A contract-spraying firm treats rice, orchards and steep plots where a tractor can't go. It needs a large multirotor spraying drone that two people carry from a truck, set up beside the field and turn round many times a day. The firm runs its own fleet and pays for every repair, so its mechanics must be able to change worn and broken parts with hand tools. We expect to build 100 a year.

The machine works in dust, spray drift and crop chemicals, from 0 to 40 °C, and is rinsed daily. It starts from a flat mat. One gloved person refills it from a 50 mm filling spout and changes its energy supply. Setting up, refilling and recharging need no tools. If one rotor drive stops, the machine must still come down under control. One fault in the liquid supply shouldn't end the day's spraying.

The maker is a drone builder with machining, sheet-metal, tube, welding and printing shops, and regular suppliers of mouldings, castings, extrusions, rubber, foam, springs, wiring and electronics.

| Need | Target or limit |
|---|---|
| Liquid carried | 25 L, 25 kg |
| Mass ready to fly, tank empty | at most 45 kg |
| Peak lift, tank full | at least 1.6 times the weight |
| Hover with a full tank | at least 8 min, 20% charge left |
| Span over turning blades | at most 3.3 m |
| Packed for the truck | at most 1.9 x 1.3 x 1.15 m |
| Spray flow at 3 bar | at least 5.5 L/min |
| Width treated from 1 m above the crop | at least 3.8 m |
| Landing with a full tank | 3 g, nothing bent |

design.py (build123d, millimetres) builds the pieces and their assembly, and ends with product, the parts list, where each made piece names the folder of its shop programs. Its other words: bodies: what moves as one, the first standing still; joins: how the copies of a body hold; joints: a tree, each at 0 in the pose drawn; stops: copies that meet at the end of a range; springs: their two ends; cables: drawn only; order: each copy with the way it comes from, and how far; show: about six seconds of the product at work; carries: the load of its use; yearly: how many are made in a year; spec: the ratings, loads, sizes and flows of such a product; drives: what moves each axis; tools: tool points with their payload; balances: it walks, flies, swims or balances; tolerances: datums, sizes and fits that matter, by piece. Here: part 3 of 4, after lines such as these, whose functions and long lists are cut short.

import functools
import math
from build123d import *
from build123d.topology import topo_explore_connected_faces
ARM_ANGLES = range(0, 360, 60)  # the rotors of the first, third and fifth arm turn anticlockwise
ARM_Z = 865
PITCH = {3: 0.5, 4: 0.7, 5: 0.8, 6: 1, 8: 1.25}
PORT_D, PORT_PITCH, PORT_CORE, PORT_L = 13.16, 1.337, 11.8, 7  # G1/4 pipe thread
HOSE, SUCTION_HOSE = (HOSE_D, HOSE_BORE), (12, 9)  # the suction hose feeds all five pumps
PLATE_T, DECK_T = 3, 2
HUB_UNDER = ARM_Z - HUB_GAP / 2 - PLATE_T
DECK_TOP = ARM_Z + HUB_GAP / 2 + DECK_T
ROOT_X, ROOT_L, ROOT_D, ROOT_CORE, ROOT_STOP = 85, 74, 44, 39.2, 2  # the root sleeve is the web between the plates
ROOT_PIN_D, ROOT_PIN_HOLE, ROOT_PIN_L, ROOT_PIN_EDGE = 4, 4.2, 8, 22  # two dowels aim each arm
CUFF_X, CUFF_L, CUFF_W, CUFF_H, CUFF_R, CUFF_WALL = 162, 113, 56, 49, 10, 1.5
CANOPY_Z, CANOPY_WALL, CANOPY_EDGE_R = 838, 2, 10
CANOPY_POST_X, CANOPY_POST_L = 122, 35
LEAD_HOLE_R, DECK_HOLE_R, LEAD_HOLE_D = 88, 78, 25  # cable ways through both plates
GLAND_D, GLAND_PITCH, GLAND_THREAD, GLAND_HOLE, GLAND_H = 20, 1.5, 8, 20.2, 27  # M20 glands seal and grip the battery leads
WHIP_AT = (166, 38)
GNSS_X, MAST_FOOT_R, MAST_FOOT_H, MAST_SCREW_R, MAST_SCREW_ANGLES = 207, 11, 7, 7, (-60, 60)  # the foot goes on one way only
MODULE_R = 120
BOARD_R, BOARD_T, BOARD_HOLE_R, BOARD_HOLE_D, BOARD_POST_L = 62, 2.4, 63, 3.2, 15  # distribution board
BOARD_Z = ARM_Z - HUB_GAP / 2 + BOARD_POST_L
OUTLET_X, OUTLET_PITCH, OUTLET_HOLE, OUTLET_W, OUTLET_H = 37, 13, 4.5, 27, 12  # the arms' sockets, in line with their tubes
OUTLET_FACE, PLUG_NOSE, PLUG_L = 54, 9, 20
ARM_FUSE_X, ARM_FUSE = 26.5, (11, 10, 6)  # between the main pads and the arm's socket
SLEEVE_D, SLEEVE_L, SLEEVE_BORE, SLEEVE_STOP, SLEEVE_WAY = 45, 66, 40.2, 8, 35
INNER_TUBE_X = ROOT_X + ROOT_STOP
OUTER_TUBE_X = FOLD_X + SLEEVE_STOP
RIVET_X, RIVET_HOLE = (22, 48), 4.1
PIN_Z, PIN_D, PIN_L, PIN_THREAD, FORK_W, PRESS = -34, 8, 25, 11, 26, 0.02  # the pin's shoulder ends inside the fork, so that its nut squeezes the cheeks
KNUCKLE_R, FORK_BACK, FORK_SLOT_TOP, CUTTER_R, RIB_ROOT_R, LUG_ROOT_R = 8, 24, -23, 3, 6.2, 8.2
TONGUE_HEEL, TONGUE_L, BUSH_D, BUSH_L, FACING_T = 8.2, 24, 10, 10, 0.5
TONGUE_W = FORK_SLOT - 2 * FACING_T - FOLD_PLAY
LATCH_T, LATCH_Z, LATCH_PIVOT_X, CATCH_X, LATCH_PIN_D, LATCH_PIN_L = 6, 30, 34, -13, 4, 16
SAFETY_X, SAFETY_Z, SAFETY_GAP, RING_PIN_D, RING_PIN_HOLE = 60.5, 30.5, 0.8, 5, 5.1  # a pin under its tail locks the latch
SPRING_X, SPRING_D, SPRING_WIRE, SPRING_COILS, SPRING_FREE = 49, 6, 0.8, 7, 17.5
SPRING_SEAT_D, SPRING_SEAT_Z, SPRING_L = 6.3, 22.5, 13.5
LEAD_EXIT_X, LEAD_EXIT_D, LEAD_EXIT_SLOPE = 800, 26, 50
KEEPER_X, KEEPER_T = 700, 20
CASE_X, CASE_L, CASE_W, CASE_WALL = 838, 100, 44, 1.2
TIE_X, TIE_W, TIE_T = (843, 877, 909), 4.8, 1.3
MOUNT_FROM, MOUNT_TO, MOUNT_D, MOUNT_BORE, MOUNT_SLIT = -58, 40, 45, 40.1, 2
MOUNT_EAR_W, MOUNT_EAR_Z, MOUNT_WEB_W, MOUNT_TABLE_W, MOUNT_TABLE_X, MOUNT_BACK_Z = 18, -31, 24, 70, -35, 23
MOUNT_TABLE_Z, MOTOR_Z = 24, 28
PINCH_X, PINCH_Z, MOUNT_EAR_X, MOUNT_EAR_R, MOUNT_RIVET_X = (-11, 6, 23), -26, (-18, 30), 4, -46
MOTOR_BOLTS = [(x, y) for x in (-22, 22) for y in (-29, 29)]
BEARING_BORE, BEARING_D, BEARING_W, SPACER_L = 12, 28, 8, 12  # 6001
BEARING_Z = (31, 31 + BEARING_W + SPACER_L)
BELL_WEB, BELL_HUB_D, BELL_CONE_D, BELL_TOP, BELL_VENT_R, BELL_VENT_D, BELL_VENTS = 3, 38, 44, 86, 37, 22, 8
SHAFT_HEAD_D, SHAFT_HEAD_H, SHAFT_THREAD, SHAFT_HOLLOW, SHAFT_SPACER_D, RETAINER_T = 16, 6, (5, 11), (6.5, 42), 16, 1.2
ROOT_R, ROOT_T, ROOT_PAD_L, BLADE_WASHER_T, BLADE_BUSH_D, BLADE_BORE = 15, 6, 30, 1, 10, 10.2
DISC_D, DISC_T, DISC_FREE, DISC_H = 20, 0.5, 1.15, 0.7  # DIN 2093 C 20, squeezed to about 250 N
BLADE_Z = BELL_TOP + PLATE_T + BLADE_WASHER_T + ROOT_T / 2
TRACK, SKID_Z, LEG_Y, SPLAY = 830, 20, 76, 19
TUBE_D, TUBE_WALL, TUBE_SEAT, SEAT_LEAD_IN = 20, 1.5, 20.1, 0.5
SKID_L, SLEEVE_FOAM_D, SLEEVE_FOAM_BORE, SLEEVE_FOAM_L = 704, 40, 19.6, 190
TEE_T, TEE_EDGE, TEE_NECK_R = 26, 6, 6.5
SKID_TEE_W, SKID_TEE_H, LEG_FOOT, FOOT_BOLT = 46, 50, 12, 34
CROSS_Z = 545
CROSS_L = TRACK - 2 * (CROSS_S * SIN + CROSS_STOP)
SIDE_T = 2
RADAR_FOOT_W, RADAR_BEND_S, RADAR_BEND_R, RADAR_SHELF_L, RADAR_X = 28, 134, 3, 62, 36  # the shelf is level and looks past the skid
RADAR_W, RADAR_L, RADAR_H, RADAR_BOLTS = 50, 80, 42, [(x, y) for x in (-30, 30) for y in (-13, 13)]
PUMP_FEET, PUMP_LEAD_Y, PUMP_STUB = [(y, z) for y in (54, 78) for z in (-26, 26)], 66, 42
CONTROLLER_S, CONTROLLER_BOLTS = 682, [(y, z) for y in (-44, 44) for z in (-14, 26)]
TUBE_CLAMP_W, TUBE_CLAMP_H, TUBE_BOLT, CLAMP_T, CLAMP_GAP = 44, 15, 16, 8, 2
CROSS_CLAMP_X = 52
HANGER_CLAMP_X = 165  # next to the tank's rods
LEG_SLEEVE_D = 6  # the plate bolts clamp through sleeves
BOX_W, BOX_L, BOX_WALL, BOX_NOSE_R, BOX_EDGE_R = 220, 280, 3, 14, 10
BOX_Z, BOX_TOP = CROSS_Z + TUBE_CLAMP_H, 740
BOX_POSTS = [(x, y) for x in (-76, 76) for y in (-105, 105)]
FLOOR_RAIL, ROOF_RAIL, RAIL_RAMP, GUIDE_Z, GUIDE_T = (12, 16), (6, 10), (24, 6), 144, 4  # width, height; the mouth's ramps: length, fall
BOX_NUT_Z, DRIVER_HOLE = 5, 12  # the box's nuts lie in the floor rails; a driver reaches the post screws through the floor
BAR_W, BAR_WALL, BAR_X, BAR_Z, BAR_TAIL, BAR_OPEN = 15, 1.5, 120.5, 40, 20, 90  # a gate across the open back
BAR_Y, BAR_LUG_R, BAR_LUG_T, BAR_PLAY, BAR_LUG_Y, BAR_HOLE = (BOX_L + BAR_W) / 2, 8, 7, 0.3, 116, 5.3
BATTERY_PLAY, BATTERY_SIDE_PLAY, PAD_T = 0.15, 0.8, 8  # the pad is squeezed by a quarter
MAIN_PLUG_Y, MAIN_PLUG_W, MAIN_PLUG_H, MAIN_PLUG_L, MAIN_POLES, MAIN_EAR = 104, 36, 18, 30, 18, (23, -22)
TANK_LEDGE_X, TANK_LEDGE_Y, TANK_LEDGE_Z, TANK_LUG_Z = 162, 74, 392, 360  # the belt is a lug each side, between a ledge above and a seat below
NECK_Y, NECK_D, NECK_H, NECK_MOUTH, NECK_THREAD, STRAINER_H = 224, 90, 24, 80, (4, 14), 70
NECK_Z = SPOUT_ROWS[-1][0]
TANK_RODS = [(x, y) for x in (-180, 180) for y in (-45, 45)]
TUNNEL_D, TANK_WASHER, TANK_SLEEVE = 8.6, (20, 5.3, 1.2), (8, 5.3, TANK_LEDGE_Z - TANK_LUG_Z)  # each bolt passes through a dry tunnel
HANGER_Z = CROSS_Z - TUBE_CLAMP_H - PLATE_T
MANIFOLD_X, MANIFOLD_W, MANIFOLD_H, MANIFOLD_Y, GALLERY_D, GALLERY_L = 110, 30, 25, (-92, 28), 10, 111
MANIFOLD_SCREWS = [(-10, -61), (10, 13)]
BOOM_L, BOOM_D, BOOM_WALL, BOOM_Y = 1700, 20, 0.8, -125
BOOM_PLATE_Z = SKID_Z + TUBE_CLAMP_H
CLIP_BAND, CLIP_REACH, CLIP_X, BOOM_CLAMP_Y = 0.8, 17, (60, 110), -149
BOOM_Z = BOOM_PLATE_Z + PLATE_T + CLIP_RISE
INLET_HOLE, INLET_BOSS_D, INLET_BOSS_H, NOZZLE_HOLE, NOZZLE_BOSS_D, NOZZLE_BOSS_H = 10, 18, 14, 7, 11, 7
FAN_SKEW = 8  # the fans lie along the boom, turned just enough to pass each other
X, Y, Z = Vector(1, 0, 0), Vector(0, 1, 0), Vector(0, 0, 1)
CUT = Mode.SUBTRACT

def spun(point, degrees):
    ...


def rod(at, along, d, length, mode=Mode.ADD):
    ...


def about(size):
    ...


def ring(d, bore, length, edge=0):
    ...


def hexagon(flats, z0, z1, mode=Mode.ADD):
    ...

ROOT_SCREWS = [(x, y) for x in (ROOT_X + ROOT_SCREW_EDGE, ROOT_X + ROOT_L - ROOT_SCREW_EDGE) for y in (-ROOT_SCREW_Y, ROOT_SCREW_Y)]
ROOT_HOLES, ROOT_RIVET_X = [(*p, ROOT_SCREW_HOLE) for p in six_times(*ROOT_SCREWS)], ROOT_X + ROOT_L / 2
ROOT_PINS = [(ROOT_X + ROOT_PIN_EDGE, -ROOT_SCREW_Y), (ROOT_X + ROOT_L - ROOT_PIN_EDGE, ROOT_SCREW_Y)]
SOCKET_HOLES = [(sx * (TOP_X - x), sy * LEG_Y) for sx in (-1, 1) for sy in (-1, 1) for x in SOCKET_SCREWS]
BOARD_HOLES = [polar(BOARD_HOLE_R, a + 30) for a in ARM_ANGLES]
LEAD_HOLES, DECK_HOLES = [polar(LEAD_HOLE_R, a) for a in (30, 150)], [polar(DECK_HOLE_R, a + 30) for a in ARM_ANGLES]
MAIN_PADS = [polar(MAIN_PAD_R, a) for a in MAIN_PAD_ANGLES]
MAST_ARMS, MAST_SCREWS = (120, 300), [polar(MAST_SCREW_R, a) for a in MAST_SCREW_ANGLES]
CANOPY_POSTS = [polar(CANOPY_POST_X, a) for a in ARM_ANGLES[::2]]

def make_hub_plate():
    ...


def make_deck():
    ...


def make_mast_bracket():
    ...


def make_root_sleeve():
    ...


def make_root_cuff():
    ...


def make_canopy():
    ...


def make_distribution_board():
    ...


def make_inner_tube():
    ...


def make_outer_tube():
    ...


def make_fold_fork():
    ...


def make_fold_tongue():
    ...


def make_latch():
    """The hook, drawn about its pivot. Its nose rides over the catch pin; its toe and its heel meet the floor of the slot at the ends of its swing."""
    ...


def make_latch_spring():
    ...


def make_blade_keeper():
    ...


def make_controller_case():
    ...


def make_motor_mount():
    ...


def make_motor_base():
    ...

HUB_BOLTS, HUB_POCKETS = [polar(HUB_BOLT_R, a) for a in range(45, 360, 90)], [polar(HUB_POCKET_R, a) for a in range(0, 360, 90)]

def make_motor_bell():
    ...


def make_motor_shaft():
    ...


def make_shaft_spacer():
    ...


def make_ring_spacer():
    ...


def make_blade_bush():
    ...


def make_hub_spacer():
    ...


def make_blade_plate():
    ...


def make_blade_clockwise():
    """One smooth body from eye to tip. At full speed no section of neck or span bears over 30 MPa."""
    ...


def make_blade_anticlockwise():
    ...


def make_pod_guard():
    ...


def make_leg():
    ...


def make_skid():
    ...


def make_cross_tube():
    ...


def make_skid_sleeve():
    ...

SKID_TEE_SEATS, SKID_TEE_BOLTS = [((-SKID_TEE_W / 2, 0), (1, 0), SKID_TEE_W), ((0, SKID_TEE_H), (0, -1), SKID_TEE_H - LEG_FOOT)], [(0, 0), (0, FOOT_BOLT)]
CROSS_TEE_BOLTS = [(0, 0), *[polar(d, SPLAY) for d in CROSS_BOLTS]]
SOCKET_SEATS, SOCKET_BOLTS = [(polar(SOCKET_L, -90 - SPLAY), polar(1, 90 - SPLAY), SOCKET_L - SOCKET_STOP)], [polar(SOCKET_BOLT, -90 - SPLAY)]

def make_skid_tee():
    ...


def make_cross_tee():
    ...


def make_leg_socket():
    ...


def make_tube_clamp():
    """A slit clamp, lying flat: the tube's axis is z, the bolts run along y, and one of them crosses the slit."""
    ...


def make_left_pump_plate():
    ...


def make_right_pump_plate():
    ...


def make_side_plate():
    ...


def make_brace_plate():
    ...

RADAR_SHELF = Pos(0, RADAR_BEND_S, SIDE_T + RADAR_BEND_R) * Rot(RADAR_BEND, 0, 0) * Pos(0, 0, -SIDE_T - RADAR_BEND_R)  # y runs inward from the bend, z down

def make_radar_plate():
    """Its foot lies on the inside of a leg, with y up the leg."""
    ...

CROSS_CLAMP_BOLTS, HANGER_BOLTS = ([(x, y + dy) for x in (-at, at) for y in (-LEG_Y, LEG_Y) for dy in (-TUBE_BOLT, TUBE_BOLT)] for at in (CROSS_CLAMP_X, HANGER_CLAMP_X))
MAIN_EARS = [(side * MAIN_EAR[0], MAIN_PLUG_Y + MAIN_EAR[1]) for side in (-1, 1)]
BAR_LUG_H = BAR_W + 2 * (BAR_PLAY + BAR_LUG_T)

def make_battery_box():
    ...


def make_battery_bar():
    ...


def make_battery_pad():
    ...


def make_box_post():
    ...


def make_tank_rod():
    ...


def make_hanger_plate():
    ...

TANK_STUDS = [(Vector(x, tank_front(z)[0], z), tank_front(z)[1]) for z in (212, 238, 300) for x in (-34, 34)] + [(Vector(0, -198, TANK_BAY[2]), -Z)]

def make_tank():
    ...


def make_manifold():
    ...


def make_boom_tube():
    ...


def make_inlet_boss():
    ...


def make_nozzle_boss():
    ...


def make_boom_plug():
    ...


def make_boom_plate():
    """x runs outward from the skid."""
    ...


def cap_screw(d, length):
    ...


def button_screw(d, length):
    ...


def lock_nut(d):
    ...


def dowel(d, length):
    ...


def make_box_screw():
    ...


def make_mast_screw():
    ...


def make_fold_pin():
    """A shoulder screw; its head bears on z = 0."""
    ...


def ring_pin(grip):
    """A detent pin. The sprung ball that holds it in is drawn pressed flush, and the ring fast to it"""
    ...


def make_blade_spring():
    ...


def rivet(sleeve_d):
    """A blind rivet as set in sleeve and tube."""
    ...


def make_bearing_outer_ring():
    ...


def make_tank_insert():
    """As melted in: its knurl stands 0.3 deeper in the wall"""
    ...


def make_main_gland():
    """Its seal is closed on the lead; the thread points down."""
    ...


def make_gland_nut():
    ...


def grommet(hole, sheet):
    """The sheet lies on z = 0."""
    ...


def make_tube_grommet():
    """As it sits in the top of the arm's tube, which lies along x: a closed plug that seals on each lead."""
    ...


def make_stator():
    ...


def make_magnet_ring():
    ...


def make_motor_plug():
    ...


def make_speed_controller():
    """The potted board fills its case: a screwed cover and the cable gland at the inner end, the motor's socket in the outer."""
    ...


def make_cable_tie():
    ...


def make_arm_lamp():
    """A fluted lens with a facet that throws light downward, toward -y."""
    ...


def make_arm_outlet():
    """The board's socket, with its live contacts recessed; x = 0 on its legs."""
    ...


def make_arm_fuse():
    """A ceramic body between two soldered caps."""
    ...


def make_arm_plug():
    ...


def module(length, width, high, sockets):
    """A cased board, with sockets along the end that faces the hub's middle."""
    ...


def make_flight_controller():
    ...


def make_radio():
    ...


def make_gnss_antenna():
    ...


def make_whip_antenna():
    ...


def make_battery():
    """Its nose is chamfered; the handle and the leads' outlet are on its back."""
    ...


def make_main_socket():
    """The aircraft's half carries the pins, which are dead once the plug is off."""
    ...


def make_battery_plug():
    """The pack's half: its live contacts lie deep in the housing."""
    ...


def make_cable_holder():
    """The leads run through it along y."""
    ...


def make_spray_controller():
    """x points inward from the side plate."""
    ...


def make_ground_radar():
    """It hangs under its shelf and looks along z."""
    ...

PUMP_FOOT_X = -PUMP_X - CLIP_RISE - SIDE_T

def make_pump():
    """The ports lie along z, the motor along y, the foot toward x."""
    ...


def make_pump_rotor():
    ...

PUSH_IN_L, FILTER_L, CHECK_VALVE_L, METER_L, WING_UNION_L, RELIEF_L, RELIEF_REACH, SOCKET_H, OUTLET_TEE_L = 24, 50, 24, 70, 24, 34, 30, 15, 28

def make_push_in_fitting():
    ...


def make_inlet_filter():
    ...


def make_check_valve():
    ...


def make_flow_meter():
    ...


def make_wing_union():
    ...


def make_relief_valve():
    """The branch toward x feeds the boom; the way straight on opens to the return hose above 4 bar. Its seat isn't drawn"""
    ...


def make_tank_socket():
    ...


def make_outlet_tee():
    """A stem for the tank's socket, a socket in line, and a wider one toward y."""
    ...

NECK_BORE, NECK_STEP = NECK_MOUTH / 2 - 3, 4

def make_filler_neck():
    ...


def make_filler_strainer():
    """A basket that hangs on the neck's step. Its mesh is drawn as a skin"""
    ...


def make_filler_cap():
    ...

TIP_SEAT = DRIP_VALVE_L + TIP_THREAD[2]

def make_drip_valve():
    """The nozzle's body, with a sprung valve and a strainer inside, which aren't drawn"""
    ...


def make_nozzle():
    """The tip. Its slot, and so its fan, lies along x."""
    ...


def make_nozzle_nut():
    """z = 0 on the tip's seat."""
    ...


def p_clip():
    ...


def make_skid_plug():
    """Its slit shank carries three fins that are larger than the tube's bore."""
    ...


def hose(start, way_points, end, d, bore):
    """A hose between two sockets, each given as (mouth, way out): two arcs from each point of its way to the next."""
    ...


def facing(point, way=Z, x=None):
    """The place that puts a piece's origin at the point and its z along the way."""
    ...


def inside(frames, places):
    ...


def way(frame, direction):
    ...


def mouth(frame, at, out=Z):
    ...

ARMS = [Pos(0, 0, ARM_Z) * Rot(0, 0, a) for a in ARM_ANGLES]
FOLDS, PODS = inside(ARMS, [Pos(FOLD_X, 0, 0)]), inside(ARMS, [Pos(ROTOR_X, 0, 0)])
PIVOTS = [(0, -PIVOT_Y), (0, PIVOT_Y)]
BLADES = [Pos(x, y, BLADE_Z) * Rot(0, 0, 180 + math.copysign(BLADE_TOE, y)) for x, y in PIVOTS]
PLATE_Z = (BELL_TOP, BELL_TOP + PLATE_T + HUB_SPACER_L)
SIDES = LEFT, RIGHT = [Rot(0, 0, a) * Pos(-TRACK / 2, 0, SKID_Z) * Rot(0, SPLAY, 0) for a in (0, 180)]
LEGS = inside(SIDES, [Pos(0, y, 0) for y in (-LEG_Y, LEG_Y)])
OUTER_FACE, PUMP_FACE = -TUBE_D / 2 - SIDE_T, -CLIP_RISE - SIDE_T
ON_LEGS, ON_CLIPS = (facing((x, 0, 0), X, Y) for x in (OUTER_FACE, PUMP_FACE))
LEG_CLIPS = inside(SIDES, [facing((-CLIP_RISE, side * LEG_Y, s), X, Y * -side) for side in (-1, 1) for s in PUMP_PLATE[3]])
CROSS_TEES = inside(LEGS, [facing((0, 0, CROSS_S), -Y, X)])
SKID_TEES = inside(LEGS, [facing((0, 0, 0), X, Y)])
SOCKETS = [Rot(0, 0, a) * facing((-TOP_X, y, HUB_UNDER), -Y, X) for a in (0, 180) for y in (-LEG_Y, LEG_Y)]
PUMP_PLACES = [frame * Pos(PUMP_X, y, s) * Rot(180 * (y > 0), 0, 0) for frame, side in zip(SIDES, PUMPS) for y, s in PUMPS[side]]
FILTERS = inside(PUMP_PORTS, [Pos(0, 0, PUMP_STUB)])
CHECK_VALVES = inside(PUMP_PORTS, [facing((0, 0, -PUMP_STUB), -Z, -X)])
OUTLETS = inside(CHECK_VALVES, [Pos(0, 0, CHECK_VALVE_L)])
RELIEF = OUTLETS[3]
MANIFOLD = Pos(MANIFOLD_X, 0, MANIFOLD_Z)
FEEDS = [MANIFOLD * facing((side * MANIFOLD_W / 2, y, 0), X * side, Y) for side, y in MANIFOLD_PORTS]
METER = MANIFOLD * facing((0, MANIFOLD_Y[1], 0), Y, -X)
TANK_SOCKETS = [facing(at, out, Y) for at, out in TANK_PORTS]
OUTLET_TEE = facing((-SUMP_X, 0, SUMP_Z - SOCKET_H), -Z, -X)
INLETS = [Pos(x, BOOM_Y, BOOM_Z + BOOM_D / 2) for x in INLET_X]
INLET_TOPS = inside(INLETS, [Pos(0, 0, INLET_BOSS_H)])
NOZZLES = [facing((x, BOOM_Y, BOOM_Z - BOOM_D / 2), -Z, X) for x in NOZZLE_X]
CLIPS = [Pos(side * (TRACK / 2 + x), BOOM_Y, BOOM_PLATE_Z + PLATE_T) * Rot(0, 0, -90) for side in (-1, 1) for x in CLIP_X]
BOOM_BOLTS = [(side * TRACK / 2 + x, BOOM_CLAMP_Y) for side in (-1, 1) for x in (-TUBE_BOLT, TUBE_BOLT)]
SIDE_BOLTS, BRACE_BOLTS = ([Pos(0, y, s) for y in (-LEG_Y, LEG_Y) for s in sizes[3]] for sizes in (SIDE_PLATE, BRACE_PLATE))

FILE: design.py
LEG_SLEEVES = inside([LEFT], SIDE_BOLTS + BRACE_BOLTS) + inside([RIGHT], SIDE_BOLTS + BRACE_BOLTS[:2])
PLATE_BOLTS = LEG_SLEEVES[:-2] + inside(LEG_SLEEVES[-2:], [Pos(SIDE_T, 0, 0)])  # the radar's plate lies on the inside of its leg
TEE_BOLTS = [frame * Pos(*p, 0) for frames, bolts in ((SKID_TEES, SKID_TEE_BOLTS), (CROSS_TEES, CROSS_TEE_BOLTS), (SOCKETS, SOCKET_BOLTS)) for frame in frames for p in bolts]
TEE_BOLTS = [place * Rot(180 * (way(place, Z).dot(Vector(place.position.X, 50 * place.position.Y, 0)) < 0), 0, 0) for place in TEE_BOLTS]  # heads outward
CONTROLLER, RADAR_PLATE = LEFT * Pos(-TUBE_D / 2, 0, CONTROLLER_S), RIGHT * facing((TUBE_D / 2, -LEG_Y, 0), X, Y)
RADAR = RADAR_PLATE * RADAR_SHELF * Pos(0, RADAR_X, SIDE_T)
MODULES = {name: Rot(0, 0, a) * Pos(MODULE_R, 0, DECK_TOP) for name, a in (("Power module", 90), ("CAN hub", 150), ("Receiver", 270), ("Radio", 330))}
MAST_BRACKETS = [Rot(0, 0, a) * Pos(0, 0, DECK_TOP) for a in MAST_ARMS]
ARM_OUTLETS = [Rot(0, 0, a) * Pos(0, 0, BOARD_Z + BOARD_T) for a in ARM_ANGLES]
BATTERY_Y, WASHER_T, FOLD_WASHER_T = BOX_WALL - BOX_L / 2, TANK_WASHER[2], 1.6
GATE, MAIN_PLUG = Pos(0, BAR_Y, BOX_Z + BAR_Z), Pos(0, MAIN_PLUG_Y, BOX_TOP)
TIPS = inside(NOZZLES, [Pos(0, 0, NOZZLE_BOSS_H + TIP_SEAT)])

PLACES = {
    "Hub plate": [Pos(0, 0, HUB_UNDER)],
    "Deck": [Pos(0, 0, DECK_TOP - DECK_T)],
    "Main gland": [facing((*p, HUB_UNDER), -Z) for p in MAIN_PADS],
    "Gland nut": [Pos(*p, HUB_UNDER + PLATE_T) for p in MAIN_PADS],
    "Plate grommet": [Pos(*p, HUB_UNDER) for p in LEAD_HOLES],
    "Deck grommet": [Pos(*p, DECK_TOP - DECK_T) for p in DECK_HOLES],
    "Canopy": [Pos(0, 0, CANOPY_Z)],
    "Canopy post": [Pos(*p, DECK_TOP) for p in CANOPY_POSTS],
    "Canopy screw": [Pos(*p, DECK_TOP + CANOPY_POST_L + CANOPY_WALL) for p in CANOPY_POSTS] + [facing((*p, DECK_TOP - DECK_T), -Z) for p in CANOPY_POSTS],
    "Distribution board": [Pos(0, 0, BOARD_Z)],
    "Board post": [Pos(*p, BOARD_Z - BOARD_POST_L) for p in BOARD_HOLES],
    "Board screw": [Pos(*p, BOARD_Z + BOARD_T) for p in BOARD_HOLES],
    "Board nut": [facing((*p, HUB_UNDER), -Z) for p in BOARD_HOLES],
    "Arm outlet": inside(ARM_OUTLETS, [Pos(OUTLET_X, 0, 0)]),
    "Arm fuse": inside(ARM_OUTLETS, [Pos(ARM_FUSE_X, 0, 0)]),
    "Arm plug": inside(ARM_OUTLETS, [Pos(OUTLET_FACE, 0, 0)]),
    "Flight controller": [Pos(0, 0, DECK_TOP)],
    **{name: [place] for name, place in MODULES.items()},
    "Mast bracket": MAST_BRACKETS,
    "Bracket screw": inside(MAST_BRACKETS, [Pos(*p, PLATE_T) for p in ROOT_SCREWS[2:]]),
    "Satellite antenna": inside(MAST_BRACKETS, [Pos(GNSS_X, 0, PLATE_T)]),
    "Mast screw": inside(MAST_BRACKETS, [facing((GNSS_X + x, y, 0), -Z) for x, y in MAST_SCREWS]),
    "Whip antenna": [Pos(*spun(WHIP_AT, a), HUB_UNDER) for a in MAST_ARMS],
    "Whip nut": [Pos(*spun(WHIP_AT, a), HUB_UNDER + PLATE_T) for a in MAST_ARMS],

    "Root sleeve": ARMS,
    "Root rivet": inside(ARMS, [facing((ROOT_RIVET_X, side * ROOT_D / 2, 0), Y * side) for side in (-1, 1)]),
    "Root screw": inside(ARMS, [facing((*p, HUB_UNDER - ARM_Z), -Z) for p in ROOT_SCREWS]),
    "Root pin": inside(ARMS, [Pos(*p, HUB_UNDER - ARM_Z) for p in ROOT_PINS]),
    "Deck screw": [Pos(*spun(p, a), DECK_TOP) for a in ARM_ANGLES for p in ROOT_SCREWS[:2 if a in MAST_ARMS else 4]],
    "Root cuff": inside(ARMS, [facing((CUFF_X, 0, 0), X, -Z)]),
    "Inner tube": inside(ARMS, [facing((INNER_TUBE_X, 0, 0), X, -Z)]),
    "Fold fork": FOLDS,
    "Fold tongue": FOLDS,
    "Fold rivet": inside(FOLDS, [facing((end * x, side * SLEEVE_D / 2, 0), Y * side) for end in (-1, 1) for x in RIVET_X for side in (-1, 1)]),
    "Fold pin": inside(FOLDS, [facing((0, FORK_W / 2, PIN_Z), Y)]),
    "Fold washer": inside(FOLDS, [facing((0, -FORK_W / 2, PIN_Z), -Y)]),
    "Fold nut": inside(FOLDS, [facing((0, -FORK_W / 2 - FOLD_WASHER_T, PIN_Z), -Y)]),
    "Fold facing": inside(FOLDS, [facing((0, side * TONGUE_W / 2, PIN_Z), Y * side) for side in (-1, 1)]),
    "Fold bush": inside(FOLDS, [facing((0, -BUSH_L / 2, PIN_Z), Y)]),
    "Catch pin": inside(FOLDS, [facing((CATCH_X, -LATCH_PIN_L / 2, LATCH_Z), Y)]),
    "Latch pin": inside(FOLDS, [facing((LATCH_PIVOT_X, -LATCH_PIN_L / 2, LATCH_Z), Y)]),
    "Latch": inside(FOLDS, [facing((LATCH_PIVOT_X, LATCH_T / 2, LATCH_Z), -Y, X)]),
    "Latch spring": inside(FOLDS, [Pos(SPRING_X, 0, SPRING_SEAT_Z)]),
    "Safety pin": inside(FOLDS, [facing((SAFETY_X, LATCH_PIN_L / 2, SAFETY_Z), Y, X)]),
    "Outer tube": inside(ARMS, [facing((OUTER_TUBE_X, 0, 0), X, -Z)]),
    "Tube grommet": inside(ARMS, [Pos(LEAD_EXIT_X, 0, 0)]),
    "Blade keeper": inside(ARMS, [facing((KEEPER_X - KEEPER_T / 2, 0, 0), X, Y)]),
    "Controller case": inside(ARMS, [Pos(CASE_X, 0, 0)]),
    "Speed controller": inside(ARMS, [Pos(CASE_X, 0, 0)]),
    "Cable tie": inside(ARMS, [Pos(x, 0, 0) for x in TIE_X]),
    "Motor mount": PODS,
    "Mount rivet": inside(PODS, [facing((MOUNT_RIVET_X, -MOUNT_D / 2, 0), -Y)]),
    "Pinch screw": inside(PODS, [facing((x, -MOUNT_EAR_W / 2, PINCH_Z), -Y) for x in PINCH_X]),
    "Motor screw": inside(PODS, [facing((*p, MOUNT_TABLE_Z), -Z) for p in MOTOR_BOLTS]),
    "Pod guard": PODS,
    "Arm lamp": inside(PODS, [facing((MOUNT_TO, 0, 0), X, Y)]),
    "Motor base": PODS,
    "Motor plug": PODS,
    "Bearing outer ring": inside(PODS, [Pos(0, 0, z) for z in BEARING_Z]),
    "Bearing inner ring": inside(PODS, [Pos(0, 0, z) for z in BEARING_Z]),
    "Ring spacer": inside(PODS, [Pos(0, 0, BEARING_Z[0] + BEARING_W)]),
    "Shaft spacer": inside(PODS, [Pos(0, 0, z + BEARING_W) for z in BEARING_Z]),
    "Motor stator": PODS,
    "Magnet ring": PODS,
    "Motor bell": PODS,
    "Motor shaft": PODS,
    "Retainer washer": inside(PODS, [Pos(0, 0, BEARING_Z[0] - RETAINER_T)]),
    "Retainer screw": inside(PODS, [facing((0, 0, BEARING_Z[0] - RETAINER_T), -Z)]),
    "Blade plate": inside(PODS, [Pos(0, 0, z) for z in PLATE_Z]),
    "Hub spacer": inside(PODS, [Pos(0, 0, BELL_TOP + PLATE_T)]),
    "Hub screw": inside(PODS, [Pos(*p, PLATE_Z[1] + PLATE_T) for p in HUB_BOLTS]),
    "Blade anticlockwise": inside(PODS[::2], BLADES),
    "Blade clockwise": inside(PODS[1::2], BLADES),
    "Blade washer": inside(PODS, [Pos(*p, z) for z in (BELL_TOP + PLATE_T, BLADE_Z + ROOT_T / 2) for p in PIVOTS]),
    "Blade spring": inside(PODS, [Pos(*p, PLATE_Z[1] - DISC_H) for p in PIVOTS]),
    "Blade bush": inside(PODS, [Pos(*p, BELL_TOP + PLATE_T) for p in PIVOTS]),
    "Blade bolt": inside(PODS, [Pos(*p, PLATE_Z[1] + PLATE_T) for p in PIVOTS]),
    "Blade nut": inside(PODS, [facing((*p, BELL_TOP), -Z) for p in PIVOTS]),

    "Leg": inside(LEGS, [Pos(0, 0, LEG_FOOT)]),
    "Skid": inside(SIDES, [facing((0, -SKID_L / 2, 0), Y, X)]),
    "Skid sleeve": inside(SIDES, [facing((0, end * SKID_L / 2, 0), Y * -end) for end in (-1, 1)]),
    "Skid plug": inside(SIDES, [facing((0, end * SKID_L / 2, 0), Y * end) for end in (-1, 1)]),
    "Skid tee": SKID_TEES,
    "Cross tee": CROSS_TEES,
    "Leg socket": SOCKETS,
    "Cross tube": [facing((-CROSS_L / 2, y, CROSS_Z), X, -Z) for y in (-LEG_Y, LEG_Y)],
    "Tee bolt": inside(TEE_BOLTS, [Pos(0, 0, TEE_T / 2)]),
    "Tee nut": inside(TEE_BOLTS, [facing((0, 0, -TEE_T / 2), -Z)]),
    "Socket screw": [Pos(*p, HUB_UNDER + PLATE_T) for p in SOCKET_HOLES],
    "Side plate": inside(SIDES, [ON_LEGS]),
    "Left pump plate": [LEFT * ON_CLIPS],
    "Right pump plate": [RIGHT * ON_CLIPS],
    "Leg clip": LEG_CLIPS,
    "Brace plate": [LEFT * ON_LEGS],
    "Radar plate": [RADAR_PLATE],
    "Leg sleeve": inside(LEG_SLEEVES, [facing((-TUBE_D / 2, 0, 0), X)]),
    "Plate bolt": inside(PLATE_BOLTS, [facing((OUTER_FACE, 0, 0), -X)]),
    "Plate nut": inside(PLATE_BOLTS, [facing((TUBE_D / 2, 0, 0), X)]),
    "Spray controller": [CONTROLLER],
    "Ground radar": [RADAR],
    "Case screw": [CONTROLLER * facing((-SIDE_T, y, z), -X) for y, z in CONTROLLER_BOLTS] + [RADAR * facing((*p, -SIDE_T), -Z) for p in RADAR_BOLTS],
    "Cable holder": [RIGHT * facing((face + SIDE_T, -39, s), X, Y) for face, s in ((PUMP_FACE, 240), (PUMP_FACE, 450), (OUTER_FACE, 690))] + [facing((x, 0, HANGER_Z + PLATE_T), Z, Y) for x in (-CROSS_CLAMP_X, CROSS_CLAMP_X)],

    "Tube clamp": [facing((side * x - CLAMP_T / 2, y, CROSS_Z), X, Y) for x in (CROSS_CLAMP_X, HANGER_CLAMP_X) for side in (-1, 1) for y in (-LEG_Y, LEG_Y)]
    + [facing((x, BOOM_CLAMP_Y + CLAMP_T / 2, SKID_Z), -Y, X) for x in about(TRACK)],
    "Battery box": [Pos(0, 0, BOX_Z)],
    "Box bolt": [facing((*p, HANGER_Z), -Z) for p in CROSS_CLAMP_BOLTS],
    "Box nut": [Pos(*p, BOX_Z + BOX_NUT_Z) * Rot(0, 0, 30) for p in CROSS_CLAMP_BOLTS] + [facing((*p, BOX_TOP - BOX_WALL), -Z) for p in MAIN_EARS],
    "Box post": [Pos(*p, BOX_TOP) for p in BOX_POSTS],
    "Box screw": [facing((*p, BOX_TOP - BOX_WALL), -Z) for p in BOX_POSTS],
    "Post screw": [Pos(*p, HUB_UNDER + PLATE_T) for p in BOX_POSTS] + [Pos(*p, BOX_TOP + PLATE_T) for p in MAIN_EARS],
    "Battery": [Pos(0, BATTERY_Y + BATTERY_PLAY, BOX_Z + FLOOR_RAIL[1])],
    "Battery pad": [GATE * facing((0, -BAR_W / 2, 0), -Y, X)],
    "Battery bar": [GATE],
    "Bar bolt": [GATE * Pos(BAR_X, 0, BAR_LUG_H / 2)],
    "Bar nut": [GATE * facing((BAR_X, 0, -BAR_LUG_H / 2), -Z)],
    "Bar pin": [GATE * Pos(-BAR_X, 0, BAR_LUG_H / 2)],
    "Main socket": [MAIN_PLUG],
    "Battery plug": [MAIN_PLUG],

    "Hanger plate": [Pos(0, 0, HANGER_Z)],
    "Hanger bolt": [Pos(*p, BOX_Z) for p in HANGER_BOLTS],
    "Hanger nut": [facing((*p, HANGER_Z), -Z) for p in HANGER_BOLTS],
    "Tank": [Pos(0, 0, 0)],
    "Tank rod": [Pos(*p, TANK_LEDGE_Z + WASHER_T) for p in TANK_RODS],
    "Tank sleeve": [Pos(*p, TANK_LUG_Z) for p in TANK_RODS],
    "Tank washer": [Pos(*p, z) for z in (TANK_LUG_Z - WASHER_T, TANK_LEDGE_Z, HANGER_Z - WASHER_T, HANGER_Z + PLATE_T) for p in TANK_RODS],
    "Tank bolt": [facing((*p, TANK_LUG_Z - WASHER_T), -Z) for p in TANK_RODS],
    "Rod screw": [Pos(*p, HANGER_Z + PLATE_T + WASHER_T) for p in TANK_RODS],

    "Tank insert": [facing(at, out) for at, out in TANK_STUDS],
    "Tank socket": TANK_SOCKETS,
    "Outlet tee": [OUTLET_TEE],
    "Filler neck": [Pos(0, NECK_Y, NECK_Z)],
    "Filler strainer": [Pos(0, NECK_Y, NECK_Z + NECK_STEP)],
    "Filler cap": [Pos(0, NECK_Y, NECK_Z + NECK_H)],
    "Manifold": [MANIFOLD],
    "Manifold screw": [Pos(MANIFOLD_X + x, y, HANGER_Z + PLATE_T) for x, y in MANIFOLD_SCREWS],
    "Manifold fitting": FEEDS,
    "Flow meter": [METER],
    "Pump": PUMP_PLACES,
    "Pump rotor": PUMP_PLACES,
    "Pump screw": inside(PUMP_PLACES, [facing((PUMP_FOOT_X + SIDE_T, y, z), X) for y, z in PUMP_FEET]),
    "Inlet filter": FILTERS,
    "Check valve": CHECK_VALVES,
    "Push-in fitting": [place for place in OUTLETS if place is not RELIEF] + INLET_TOPS[2:4],
    "Relief valve": [RELIEF],

    "Boom tube": [facing((-BOOM_L / 2, BOOM_Y, BOOM_Z), X, -Z)],
    "Boom plug": [facing((end * BOOM_L / 2, BOOM_Y, BOOM_Z), X * end) for end in (-1, 1)],
    "Inlet boss": INLETS,
    "Nozzle boss": NOZZLES,
    "Drip valve": inside(NOZZLES, [Pos(0, 0, NOZZLE_BOSS_H)]),
    "Nozzle": inside(TIPS, [Rot(0, 0, FAN_SKEW)]),
    "Nozzle nut": TIPS,
    "Grey wing union": INLET_TOPS[:1],
    "Yellow wing union": INLET_TOPS[1::3],
    "Boom plate": [facing((-TRACK / 2, 0, BOOM_PLATE_Z + PLATE_T), -Z, -X), Pos(TRACK / 2, 0, BOOM_PLATE_Z)],
    "Boom bolt": [facing((*p, SKID_Z - TUBE_CLAMP_H), -Z) for p in BOOM_BOLTS],
    "Boom nut": [Pos(*p, BOOM_PLATE_Z + PLATE_T) for p in BOOM_BOLTS],
    "Boom clip": CLIPS,
    "Clip screw": inside(CLIPS + LEG_CLIPS, [Pos(CLIP_REACH, 0, CLIP_BAND)]),
    "Clip nut": inside(CLIPS, [facing((CLIP_REACH, 0, -PLATE_T), -Z)]) + inside(LEG_CLIPS, [facing((CLIP_REACH, 0, -SIDE_T), -Z)]),
}


def end_of(name, number, at, out=Z):
    return f"{name}-{number}", mouth(PLACES[name][number - 1], at, out)


def push_in(name, number):
    return end_of(name, number, (0, 0, {"Inlet filter": FILTER_L, "Tank socket": SOCKET_H, "Flow meter": METER_L}.get(name, PUSH_IN_L)))


HOSES = {  # from, through, to
    "Sump hose": (push_in("Tank socket", 2), [(26, 0, 108), (-6, 0, 86)], end_of("Outlet tee", 1, (0, 0, OUTLET_TEE_L))),
    "Suction hose": (end_of("Outlet tee", 1, (0, 26, 11), Y), [(10, 120, 168), (80, 222, 280), (110, 256, 400), (110, 215, 495)], push_in("Flow meter", 1)),
    "Front feed hose": (push_in("Manifold fitting", 1), [(20, -72, 513), (-70, -36, 510), (-180, -24, 512), (-250, -44, 516), (-292, -88, 496)], push_in("Inlet filter", 1)),
    "Rear feed hose": (push_in("Manifold fitting", 2), [(10, -38, 513), (-80, -6, 510), (-200, 0, 516), (-290, 26, 528), (-352, 58, 490), (-353, 70, 425)], push_in("Inlet filter", 2)),
    "Top feed hose": (push_in("Manifold fitting", 3), [(10, -6, 513), (-90, 18, 514), (-150, 22, 556), (-205, 26, 592), (-255, 70, 598)], push_in("Inlet filter", 3)),
    "Right front feed hose": (push_in("Manifold fitting", 4), [(220, -26, 514), (285, -44, 526), (322, -92, 532), (322, -108, 484)], push_in("Inlet filter", 4)),
    "Right rear feed hose": (push_in("Manifold fitting", 5), [(230, 2, 522), (296, 12, 590), (306, 60, 622), (296, 100, 560)], push_in("Inlet filter", 5)),
    "Middle boom hose": (push_in("Push-in fitting", 1), [(-398, -110, 175), (-366, -104, 112), (-312, -98, 68), (-258, -96, 56), (-204, -102, 82), (-156, -112, 138), (-98, -120, 168), (-34, -124, 150)], push_in("Push-in fitting", 5)),
    "Left boom hose": (push_in("Push-in fitting", 2), [(-446, 56, 122), (-488, 8, 96), (-486, -58, 122), (-452, -100, 144), (-408, -120, 140)], push_in("Yellow wing union", 1)),
    "Far left boom hose": (push_in("Push-in fitting", 3), [(-392, 108, 272), (-443, 92, 182), (-497, 58, 108), (-557, 14, 76), (-620, -30, 84), (-692, -85, 112), (-740, -116, 124)], push_in("Grey wing union", 1)),
    "Right boom hose": (end_of("Relief valve", 1, (RELIEF_REACH, 0, RELIEF_L)), [(416, -104, 162)], push_in("Push-in fitting", 6)),
    "Far right boom hose": (push_in("Push-in fitting", 4), [(428, 104, 160), (500, 72, 68), (556, 4, 44), (580, -58, 108), (640, -100, 150), (722, -120, 146)], push_in("Yellow wing union", 2)),
    "Return hose": (end_of("Relief valve", 1, (0, 0, RELIEF_L)), [(388, -102, 150), (322, -100, 88), (256, -76, 34), (170, -68, 10), (70, -68, 7), (-30, -52, 14), (-90, -20, 40), (-154, 10, 95), (-229, 30, 149), (-296, 38, 180), (-304, 30, 250), (-268, 22, 340),
                    (-232, 24, 440), (-196, 26, 494), (-140, 32, 500), (-60, 36, 502), (20, 22, 510)], push_in("Manifold fitting", 6)),  # behind the meter, which so counts only what is sprayed
}


HOSE_SIZES = {**dict.fromkeys(HOSES, HOSE), "Suction hose": SUCTION_HOSE}


def make_hose(name):
    start, between, end = HOSES[name]
    return hose(start[1], between, end[1], *HOSE_SIZES[name])


def copies(name, piece):
    return [place * piece for place in PLACES[name]]


def make_board_post():
    with BuildPart() as post:
        hexagon(5.5, 0, BOARD_POST_L)
        rod((0, 0, 0), -Z, 3, 8)
        rod((0, 0, BOARD_POST_L), -Z, 3, 5, CUT)
    return post.part


if __name__ == "__main__":
    assembly = Compound(children=[
        *copies("Hub plate", make_hub_plate()),  # Hub plate
        *copies("Deck", make_deck()),  # Deck
        *copies("Main gland", make_main_gland()),  # Main gland
        *copies("Gland nut", make_gland_nut()),  # Gland nut
        *copies("Plate grommet", grommet(LEAD_HOLE_D, PLATE_T)),  # Plate grommet
        *copies("Deck grommet", grommet(LEAD_HOLE_D, DECK_T)),  # Deck grommet
        *copies("Canopy", make_canopy()),  # Canopy
        *copies("Canopy post", ring(8, 4, CANOPY_POST_L)),  # Canopy post
        *copies("Canopy screw", button_screw(4, 10)),  # Canopy screw
        *copies("Distribution board", make_distribution_board()),  # Distribution board
        *copies("Board post", make_board_post()),  # Board post
        *copies("Board screw", button_screw(3, 6)),  # Board screw
        *copies("Board nut", lock_nut(3)),  # Board nut
        *copies("Arm outlet", make_arm_outlet()),  # Arm outlet
        *copies("Arm fuse", make_arm_fuse()),  # Arm fuse
        *copies("Arm plug", make_arm_plug()),  # Arm plug
        *copies("Flight controller", make_flight_controller()),  # Flight controller
        *copies("Power module", module(40, 56, 16, 3)),  # Power module
        *copies("CAN hub", module(46, 76, 14, 6)),  # CAN hub
        *copies("Receiver", module(34, 46, 12, 2)),  # Receiver
        *copies("Radio", make_radio()),  # Radio
        *copies("Mast bracket", make_mast_bracket()),  # Mast bracket
        *copies("Bracket screw", cap_screw(5, 12)),  # Bracket screw
        *copies("Satellite antenna", make_gnss_antenna()),  # Satellite antenna
        *copies("Mast screw", make_mast_screw()),  # Mast screw
        *copies("Whip antenna", make_whip_antenna()),  # Whip antenna
        *copies("Whip nut", lock_nut(6)),  # Whip nut
        *copies("Root sleeve", make_root_sleeve()),  # Root sleeve
        *copies("Root rivet", rivet(ROOT_D)),  # Root rivet
        *copies("Root screw", cap_screw(5, 8)),  # Root screw
        *copies("Root pin", dowel(ROOT_PIN_D, ROOT_PIN_L)),  # Root pin
        *copies("Deck screw", cap_screw(5, 8)),  # Deck screw
        *copies("Root cuff", make_root_cuff()),  # Root cuff
        *copies("Inner tube", make_inner_tube()),  # Inner tube
        *copies("Fold fork", make_fold_fork()),  # Fold fork
        *copies("Fold tongue", make_fold_tongue()),  # Fold tongue
        *copies("Fold rivet", rivet(SLEEVE_D)),  # Fold rivet
        *copies("Fold pin", make_fold_pin()),  # Fold pin
        *copies("Fold washer", ring(12, 6.4, FOLD_WASHER_T)),  # Fold washer
        *copies("Fold nut", lock_nut(6)),  # Fold nut
        *copies("Fold facing", ring(2 * KNUCKLE_R, PIN_D + 0.2, FACING_T)),  # Fold facing
        *copies("Fold bush", ring(BUSH_D, PIN_D + 0.04, BUSH_L)),  # Fold bush
        *copies("Catch pin", dowel(LATCH_PIN_D, LATCH_PIN_L)),  # Catch pin
        *copies("Latch pin", dowel(LATCH_PIN_D, LATCH_PIN_L)),  # Latch pin
        *copies("Latch", make_latch()),  # Latch
        *copies("Latch spring", make_latch_spring()),  # Latch spring
        *copies("Safety pin", ring_pin(LATCH_PIN_L)),  # Safety pin
        *copies("Outer tube", make_outer_tube()),  # Outer tube
        *copies("Tube grommet", make_tube_grommet()),  # Tube grommet
        *copies("Blade keeper", make_blade_keeper()),  # Blade keeper
        *copies("Controller case", make_controller_case()),  # Controller case
        *copies("Speed controller", make_speed_controller()),  # Speed controller
        *copies("Cable tie", make_cable_tie()),  # Cable tie
        *copies("Motor mount", make_motor_mount()),  # Motor mount
        *copies("Mount rivet", rivet(MOUNT_D)),  # Mount rivet
        *copies("Pinch screw", cap_screw(4, 16)),  # Pinch screw
        *copies("Motor screw", cap_screw(4, 10)),  # Motor screw
        *copies("Pod guard", make_pod_guard()),  # Pod guard
        *copies("Arm lamp", make_arm_lamp()),  # Arm lamp
        *copies("Motor base", make_motor_base()),  # Motor base
        *copies("Motor plug", make_motor_plug()),  # Motor plug
        *copies("Bearing outer ring", make_bearing_outer_ring()),  # Bearing outer ring
        *copies("Bearing inner ring", ring(17.12, BEARING_BORE, BEARING_W)),  # Bearing inner ring
        *copies("Ring spacer", make_ring_spacer()),  # Ring spacer
        *copies("Shaft spacer", make_shaft_spacer()),  # Shaft spacer
        *copies("Motor stator", make_stator()),  # Motor stator
        *copies("Magnet ring", make_magnet_ring()),  # Magnet ring
        *copies("Motor bell", make_motor_bell()),  # Motor bell
        *copies("Motor shaft", make_motor_shaft()),  # Motor shaft
        *copies("Retainer washer", ring(15, 5.3, RETAINER_T)),  # Retainer washer
        *copies("Retainer screw", button_screw(5, 10)),  # Retainer screw
        *copies("Blade plate", make_blade_plate()),  # Blade plate
        *copies("Hub spacer", make_hub_spacer()),  # Hub spacer
        *copies("Hub screw", cap_screw(4, 25)),  # Hub screw
        *copies("Blade anticlockwise", make_blade_anticlockwise()),  # Blade anticlockwise
        *copies("Blade clockwise", make_blade_clockwise()),  # Blade clockwise
        *copies("Blade washer", ring(26, BLADE_BORE, BLADE_WASHER_T)),  # Blade washer
        *copies("Blade spring", make_blade_spring()),  # Blade spring
        *copies("Blade bush", make_blade_bush()),  # Blade bush
        *copies("Blade bolt", cap_screw(6, 25)),  # Blade bolt
        *copies("Blade nut", lock_nut(6)),  # Blade nut
        *copies("Leg", make_leg()),  # Leg
        *copies("Skid", make_skid()),  # Skid
        *copies("Skid sleeve", make_skid_sleeve()),  # Skid sleeve
        *copies("Skid plug", make_skid_plug()),  # Skid plug
        *copies("Skid tee", make_skid_tee()),  # Skid tee
        *copies("Cross tee", make_cross_tee()),  # Cross tee
        *copies("Leg socket", make_leg_socket()),  # Leg socket
        *copies("Cross tube", make_cross_tube()),  # Cross tube
        *copies("Tee bolt", cap_screw(4, 35)),  # Tee bolt
        *copies("Tee nut", lock_nut(4)),  # Tee nut
        *copies("Socket screw", cap_screw(5, 10)),  # Socket screw
        *copies("Side plate", make_side_plate()),  # Side plate
        *copies("Left pump plate", make_left_pump_plate()),  # Left pump plate
        *copies("Right pump plate", make_right_pump_plate()),  # Right pump plate
        *copies("Leg clip", p_clip()),  # Leg clip
        *copies("Brace plate", make_brace_plate()),  # Brace plate
        *copies("Radar plate", make_radar_plate()),  # Radar plate
        *copies("Leg sleeve", ring(LEG_SLEEVE_D, 4.2, TUBE_D)),  # Leg sleeve
        *copies("Plate bolt", button_screw(4, 30)),  # Plate bolt
        *copies("Plate nut", lock_nut(4)),  # Plate nut
        *copies("Spray controller", make_spray_controller()),  # Spray controller
        *copies("Ground radar", make_ground_radar()),  # Ground radar
        *copies("Case screw", button_screw(4, 10)),  # Case screw
        *copies("Cable holder", make_cable_holder()),  # Cable holder
        *copies("Tube clamp", make_tube_clamp()),  # Tube clamp
        *copies("Battery box", make_battery_box()),  # Battery box
        *copies("Box bolt", cap_screw(4, 45)),  # Box bolt
        *copies("Box nut", lock_nut(4)),  # Box nut
        *copies("Box post", make_box_post()),  # Box post
        *copies("Box screw", make_box_screw()),  # Box screw
        *copies("Post screw", button_screw(4, 12)),  # Post screw
        *copies("Battery", make_battery()),  # Battery
        *copies("Battery pad", make_battery_pad()),  # Battery pad
        *copies("Battery bar", make_battery_bar()),  # Battery bar
        *copies("Bar bolt", cap_screw(5, 40)),  # Bar bolt
        *copies("Bar nut", lock_nut(5)),  # Bar nut
        *copies("Bar pin", ring_pin(math.ceil(BAR_LUG_H))),  # Bar pin
        *copies("Main socket", make_main_socket()),  # Main socket
        *copies("Battery plug", make_battery_plug()),  # Battery plug
        *copies("Hanger plate", make_hanger_plate()),  # Hanger plate
        *copies("Hanger bolt", button_screw(4, 40)),  # Hanger bolt
        *copies("Hanger nut", lock_nut(4)),  # Hanger nut
        *copies("Tank", make_tank()),  # Tank
        *copies("Tank rod", make_tank_rod()),  # Tank rod
        *copies("Tank sleeve", ring(*TANK_SLEEVE)),  # Tank sleeve
        *copies("Tank washer", ring(*TANK_WASHER)),  # Tank washer
        *copies("Tank bolt", cap_screw(5, 45)),  # Tank bolt
        *copies("Rod screw", cap_screw(5, 16)),  # Rod screw
        *copies("Tank insert", make_tank_insert()),  # Tank insert
        *copies("Tank socket", make_tank_socket()),  # Tank socket
        *copies("Outlet tee", make_outlet_tee()),  # Outlet tee
        *copies("Filler neck", make_filler_neck()),  # Filler neck
        *copies("Filler strainer", make_filler_strainer()),  # Filler strainer
        *copies("Filler cap", make_filler_cap()),  # Filler cap
        *copies("Manifold", make_manifold()),  # Manifold
        *copies("Manifold screw", cap_screw(4, 12)),  # Manifold screw
        *copies("Manifold fitting", make_push_in_fitting()),  # Manifold fitting
        *copies("Flow meter", make_flow_meter()),  # Flow meter
        *copies("Pump", make_pump()),  # Pump
        *copies("Pump rotor", make_pump_rotor()),  # Pump rotor
        *copies("Pump screw", button_screw(4, 10)),  # Pump screw
        *copies("Inlet filter", make_inlet_filter()),  # Inlet filter
        *copies("Check valve", make_check_valve()),  # Check valve
        *copies("Push-in fitting", make_push_in_fitting()),  # Push-in fitting
        *copies("Relief valve", make_relief_valve()),  # Relief valve
        *copies("Boom tube", make_boom_tube()),  # Boom tube
        *copies("Boom plug", make_boom_plug()),  # Boom plug
        *copies("Inlet boss", make_inlet_boss()),  # Inlet boss
        *copies("Nozzle boss", make_nozzle_boss()),  # Nozzle boss
        *copies("Drip valve", make_drip_valve()),  # Drip valve
        *copies("Nozzle", make_nozzle()),  # Nozzle
        *copies("Nozzle nut", make_nozzle_nut()),  # Nozzle nut
        *copies("Grey wing union", make_wing_union()),  # Grey wing union
        *copies("Yellow wing union", make_wing_union()),  # Yellow wing union
        *copies("Boom plate", make_boom_plate()),  # Boom plate
        *copies("Boom bolt", button_screw(4, 40)),  # Boom bolt
        *copies("Boom nut", lock_nut(4)),  # Boom nut
        *copies("Boom clip", p_clip()),  # Boom clip
        *copies("Clip screw", button_screw(5, 12)),  # Clip screw
        *copies("Clip nut", lock_nut(5)),  # Clip nut
        make_hose("Sump hose"),  # Sump hose-1
        make_hose("Suction hose"),  # Suction hose-1
        make_hose("Front feed hose"),  # Front feed hose-1
        make_hose("Rear feed hose"),  # Rear feed hose-1
        make_hose("Top feed hose"),  # Top feed hose-1
        make_hose("Right front feed hose"),  # Right front feed hose-1
        make_hose("Right rear feed hose"),  # Right rear feed hose-1
        make_hose("Middle boom hose"),  # Middle boom hose-1
        make_hose("Left boom hose"),  # Left boom hose-1
        make_hose("Far left boom hose"),  # Far left boom hose-1
        make_hose("Right boom hose"),  # Right boom hose-1
        make_hose("Far right boom hose"),  # Far right boom hose-1
        make_hose("Return hose"),  # Return hose-1
    ])


# ---- The product

COUNT = {**{name: len(places) for name, places in PLACES.items()}, **dict.fromkeys(HOSES, 1)}


def every(*names):
    return [f"{name}-{n + 1}" for name in names for n in range(COUNT[name])]


def some(name, *numbers):
    return [f"{name}-{n}" for n in numbers]


def on_arm(k, *names):
    """The copies of these pieces that arm k (from 0) carries."""
    return [f"{name}-{k * COUNT[name] // 6 + n + 1}" for name in names for n in range(COUNT[name] // 6)]


def blades_of(k):
    return some(("Blade anticlockwise", "Blade clockwise")[k % 2], k // 2 * 2 + 1, k // 2 * 2 + 2)


def made(name, material, finish, **more):
    return {name: {"folder": name.lower().replace(" ", "_"), "material": material, "finish": finish, **more}}


def sold(name, what, finish=None, material=None, grams=None, **more):
    return {name: {key: value for key, value in dict(bought=what, finish=finish, material=material, grams=grams, **more).items() if value is not None}}


def thread(male, d, start, end, pitch=None):
    return {"male": male, "d": d, "pitch": pitch or PITCH[d], "from": list(start), "to": list(end)}


ALUMINIUM, STAINLESS, BLACK, STEEL, BLACK_PLASTIC = "aluminium 6061-T6", "stainless steel 304", "black anodised", "stainless steel", "black plastic"
PORT = [thread(True, PORT_D, (0, 0, 0), (0, 0, -PORT_L), PORT_PITCH)]
MOTOR = "frameless outrunner motor 9622, 36N40P, 100 KV, 48 V, 5.2 N m, 8.5 N m peak"
PUMP = "diaphragm pump with brushless motor and driver, 48 V 60 W, 3 L/min, 6 bar"

PIECES = [
    *[made(name, ALUMINIUM, BLACK) for name in ("Hub plate", "Deck", "Root sleeve", "Inner tube", "Outer tube", "Fold fork", "Fold tongue", "Motor base", "Motor bell", "Hub spacer", "Cross tube", "Skid tee", "Cross tee", "Leg socket",
                                                "Tube clamp", "Left pump plate", "Right pump plate", "Brace plate", "Boom plate", "Mast bracket", "Battery bar")],
    made("Radar plate", "aluminium 5052-H32", BLACK),
    *[made(name, ALUMINIUM, "aluminium") for name in ("Side plate", "Hanger plate", "Box post", "Ring spacer")],
    *[made(name, "aluminium 7075-T6", "aluminium") for name in ("Tank rod", "Shaft spacer", "Latch")],
    *[made(name, "aluminium 6063-T6", BLACK) for name in ("Controller case", "Motor mount")],
    *[made(name, "aluminium 7075-T6", BLACK) for name in ("Blade plate", "Leg", "Skid")],
    *[made(name, STAINLESS, STEEL) for name in ("Boom tube", "Boom plug", "Inlet boss", "Nozzle boss", "Latch spring")],
    made("Blade bush", "stainless steel 303", STEEL),
    made("Motor shaft", "stainless steel 420", STEEL),
    *[made(name, "PA6-GF30", "#26282b plastic") for name in ("Blade anticlockwise", "Blade clockwise")],
    made("Root cuff", "ASA", "#2b2d31 plastic"),
    made("Canopy", "ASA", "white plastic"),
    made("Battery box", "ASA", "#2b2d31 plastic"),
    made("Pod guard", "foam", "#c9c5cb plastic"),  # expanded polypropylene
    made("Blade keeper", "foam", "#232426 plastic"),  # firm closed-cell EVA of about 50 Shore C
    made("Skid sleeve", "foam", "black rubber"),
    made("Battery pad", "foam", "black rubber"),
    made("Tank", "HDPE", "#f1eff0 plastic"),
    made("Manifold", "acetal (POM)", BLACK_PLASTIC),
    made("Distribution board", "FR4", "green plastic"),

    *[sold(name, what, STEEL) for name, what in {
        "Canopy screw": "ISO7380 M4x10", "Board screw": "ISO7380 M3x6", "Board nut": "ISO10511 M3", "Whip nut": "ISO7040 M6", "Root screw": "ISO4762 M5x8", "Deck screw": "ISO4762 M5x8", "Hanger bolt": "ISO7380 M4x40", "Hanger nut": "ISO10511 M4",
        "Root pin": "ISO2338 4x8", "Bracket screw": "ISO4762 M5x12", "Mast screw": "ISO10642 M3x8", "Fold washer": "ISO7089 M6", "Fold nut": "ISO7040 M6", "Bar bolt": "ISO4762 M5x40", "Bar nut": "ISO7040 M5",
        "Catch pin": "ISO2338 4x16", "Latch pin": "ISO2338 4x16", "Pinch screw": "ISO4762 M4x16", "Motor screw": "ISO4762 M4x10", "Retainer screw": "ISO7380 M5x10", "Hub screw": "ISO4762 M4x25",
        "Blade bolt": "ISO4762 M6x25", "Blade nut": "ISO7040 M6", "Tee bolt": "ISO4762 M4x35", "Tee nut": "ISO10511 M4", "Socket screw": "ISO4762 M5x10", "Plate bolt": "ISO7380 M4x30", "Plate nut": "ISO10511 M4",
        "Case screw": "ISO7380 M4x10", "Box bolt": "ISO4762 M4x45", "Box nut": "ISO10511 M4", "Post screw": "ISO7380 M4x12", "Tank bolt": "ISO4762 M5x45", "Rod screw": "ISO4762 M5x16",
        "Manifold screw": "ISO4762 M4x12", "Pump screw": "ISO7380 M4x10", "Boom bolt": "ISO7380 M4x40", "Boom nut": "ISO10511 M4", "Clip screw": "ISO7380 M5x12", "Clip nut": "ISO7040 M5",
        "Bearing outer ring": "BEARING 6001", "Bearing inner ring": "BEARING 6001"}.items()],  # the bearings are sealed on both sides
    sold("Box screw", "flanged button screw ISO 7380-2 M4 x 12", STEEL, STEEL, 1.8, threads=[thread(True, 4, (0, 0, 0), (0, 0, -12))]),
    sold("Fold pin", "socket shoulder bolt to ISO 7379, shoulder 8 by 25, thread M6, zinc flake coated", "zinc steel", "alloy steel 12.9", 17, threads=[thread(True, 6, (0, 0, -PIN_L), (0, 0, -PIN_L - PIN_THREAD))]),
    sold("Fold facing", "friction washer, vulcanised fibre, 8.2 x 16 x 0.5", "dark grey plastic", "vulcanised fibre", 0.1),
    *[sold(name, f"detent pin 5 x {grip} with ring, stainless, 12 kN double shear", STEEL, STEEL, grams) for name, grip, grams in (("Safety pin", LATCH_PIN_L, 5.8), ("Bar pin", math.ceil(BAR_LUG_H), 7.9))],
    sold("Blade spring", "disc spring DIN 2093 C, 20 x 10.2 x 0.5, 254 N, stainless", STEEL, "stainless spring steel", 0.9, flexible=True),
    sold("Tank washer", "large or penny washer M5, 20 x 1.2, stainless", STEEL, STEEL, 2.8),
    sold("Tank sleeve", "plain round spacer 8 x 5.3 x 32, aluminium", "aluminium", "aluminium", 2.4),
    sold("Main gland", "cable gland M20 x 1.5, cable 7 to 13 mm, nylon, IP68", BLACK_PLASTIC, "PA6", 12.8, threads=[thread(True, GLAND_D, (0, 0, 0), (0, 0, -GLAND_THREAD), GLAND_PITCH)]),
    sold("Gland nut", "lock nut M20 x 1.5 for a cable gland, nylon", BLACK_PLASTIC, "PA6", 2, threads=[thread(False, GLAND_D, (0, 0, 0), (0, 0, 6), GLAND_PITCH)]),
    sold("Canopy post", "aluminium round spacer M4 x 35, threaded, outside 8", "aluminium", "aluminium", 3.6, threads=[thread(False, 4, (0, 0, 0), (0, 0, CANOPY_POST_L))]),
    sold("Board post", "hexagon standoff M3 x 15, male-female, aluminium", "aluminium", "aluminium", 1.1, threads=[thread(True, 3, (0, 0, 0), (0, 0, -8)), thread(False, 3, (0, 0, BOARD_POST_L), (0, 0, BOARD_POST_L - 5))]),
    *[sold(name, "blind rivet 4 x 8, dome, aluminium, grip 3 to 5", "aluminium", "aluminium", 0.7, set=True) for name in ("Root rivet", "Fold rivet", "Mount rivet")],
    sold("Leg sleeve", "plain round spacer 6 x 4.2 x 20, aluminium", "aluminium", "aluminium", 0.8),
    sold("Cable holder", "self-adhesive cable holder 46 x 24", BLACK_PLASTIC, "PA66", 2.3),
    sold("Fold bush", "wrapped composite bush 8 x 10 x 10", "bronze", "bronze and PTFE", 2.1),
    sold("Retainer washer", "large washer ISO 7093 M5, 5.3 x 15 x 1.2", STEEL, STEEL, 1.5),
    sold("Blade washer", "PTFE washer 10.2 x 26 x 1", "white plastic", "PTFE", 1),
    sold("Cable tie", "nylon strap tie, 4.8 wide and 300 long, 220 N", BLACK_PLASTIC, "PA66", 2),
    sold("Tank insert", "heat-set insert M4 x 7, closed end, knurled, brass", "brass", "brass", 1),
    *[sold(name, f"rubber grommet for a {hole} mm hole in {sheet} mm sheet", "black rubber", "EPDM rubber", round(hole / 20, 1)) for name, hole, sheet in (
        ("Plate grommet", LEAD_HOLE_D, PLATE_T), ("Deck grommet", LEAD_HOLE_D, DECK_T))],
    sold("Tube grommet", f"closed membrane grommet for a {LEAD_EXIT_D} mm hole, pierced for three leads", "black rubber", "EPDM rubber", 2.1),
    sold("Skid plug", "tube end plug or cap, plug for tube dia. 20 x 1-2", "grey plastic", "polyethylene", 1.2, flexible=True),
    *[sold(name, "P-clip 20 mm, band 12 x 0.8, stainless, M5", STEEL, STEEL, 7, flexible=True) for name in ("Boom clip", "Leg clip")],

    sold("Motor stator", MOTOR, "copper", "electrical steel and copper", 565),
    sold("Magnet ring", MOTOR, "zinc steel", "steel and neodymium", 205),
    sold("Speed controller", "potted field-oriented speed controller, 12S 50 V, 120 A, with motor socket", BLACK_PLASTIC, "potted board", 110),
    sold("Arm lamp", "LED navigation lamp 12 V 2 W for a 40 mm tube", "clear", "PC", 18),
    sold("Motor plug", "keyed motor plug, three poles, sealed, 60 V, 60 A, 120 A peak", BLACK_PLASTIC, "PA66 and copper", 9),
    *[sold(name, f"keyed power {half}, two poles, 60 V, 60 A, 120 A peak", "yellow plastic", "PA66 and copper", 8) for name, half in (("Arm outlet", "socket for a board"), ("Arm plug", "plug"))],
    sold("Arm fuse", "surface-mount fuse 100 A, 75 V DC, opens within 1 s at 300 A, 11 x 10 x 6", "white plastic", "ceramic and copper", 2),
    *[sold(name, f"anti-spark battery {half}, two poles, keyed, 60 V, 250 A, 550 A peak", "red plastic", "PA66 and copper", 45) for name, half in (("Main socket", "socket"), ("Battery plug", "plug"))],
    sold("Battery", "lithium polymer pack 12S 44.4 V 38 Ah, 550 A peak, cased, with handle, 400 A fuse, protection board and thermistor", "#1c1c1e plastic", "lithium polymer", 10000),
    sold("Flight controller", "flight controller with inertial sensors and barometer, 12 V 5 W", BLACK_PLASTIC, "cased board", 90),
    sold("Power module", "power module 20 to 60 V in, two 12 V 5 A outputs, with voltage sensing", BLACK_PLASTIC, "cased board", 45),
    sold("CAN hub", "CAN hub, 6 ports, 12 V", BLACK_PLASTIC, "cased board", 50),
    sold("Receiver", "remote-control receiver 2.4 GHz, 12 V 1 W", BLACK_PLASTIC, "cased board", 20),
    sold("Radio", "data radio 2.4 GHz with fan, 12 V 6 W", BLACK_PLASTIC, "cased board", 75),
    sold("Satellite antenna", "satellite receiver and compass on a mast, CAN, 12 V 1 W", "#3a3a3c plastic", "cased board", 55, threads=[thread(False, 3, (*p, 0), (*p, MAST_FOOT_H - 0.5)) for p in MAST_SCREWS]),
    sold("Whip antenna", "whip antenna 2.4 GHz with M6 bulkhead foot", BLACK_PLASTIC, "TPE and brass", 14, threads=[thread(True, 6, (0, 0, 0), (0, 0, 11))]),
    sold("Spray controller", "spray controller, five pump outputs 48 V 2 A, flow meter input, CAN, IP65", "white plastic", "cased board", 160, threads=[thread(False, 4, (0, y, z), (9, y, z)) for y, z in CONTROLLER_BOLTS]),
    sold("Ground radar", "ground-following radar 24 GHz, CAN, 12 V 2 W, IP65", BLACK_PLASTIC, "cased board", 110, threads=[thread(False, 4, (*p, 0), (*p, 9)) for p in RADAR_BOLTS]),

    sold("Pump", PUMP, BLACK_PLASTIC, "PA6-GF30", 270, threads=[thread(False, 4, (PUMP_FOOT_X, y, z), (PUMP_FOOT_X - 10, y, z)) for y, z in PUMP_FEET]
         + [thread(False, PORT_D, (0, 0, side * PUMP_STUB), (0, 0, side * (PUMP_STUB - PORT_L - 2)), PORT_PITCH) for side in (-1, 1)]),
    sold("Pump rotor", PUMP, "blackened steel", "steel", 70),
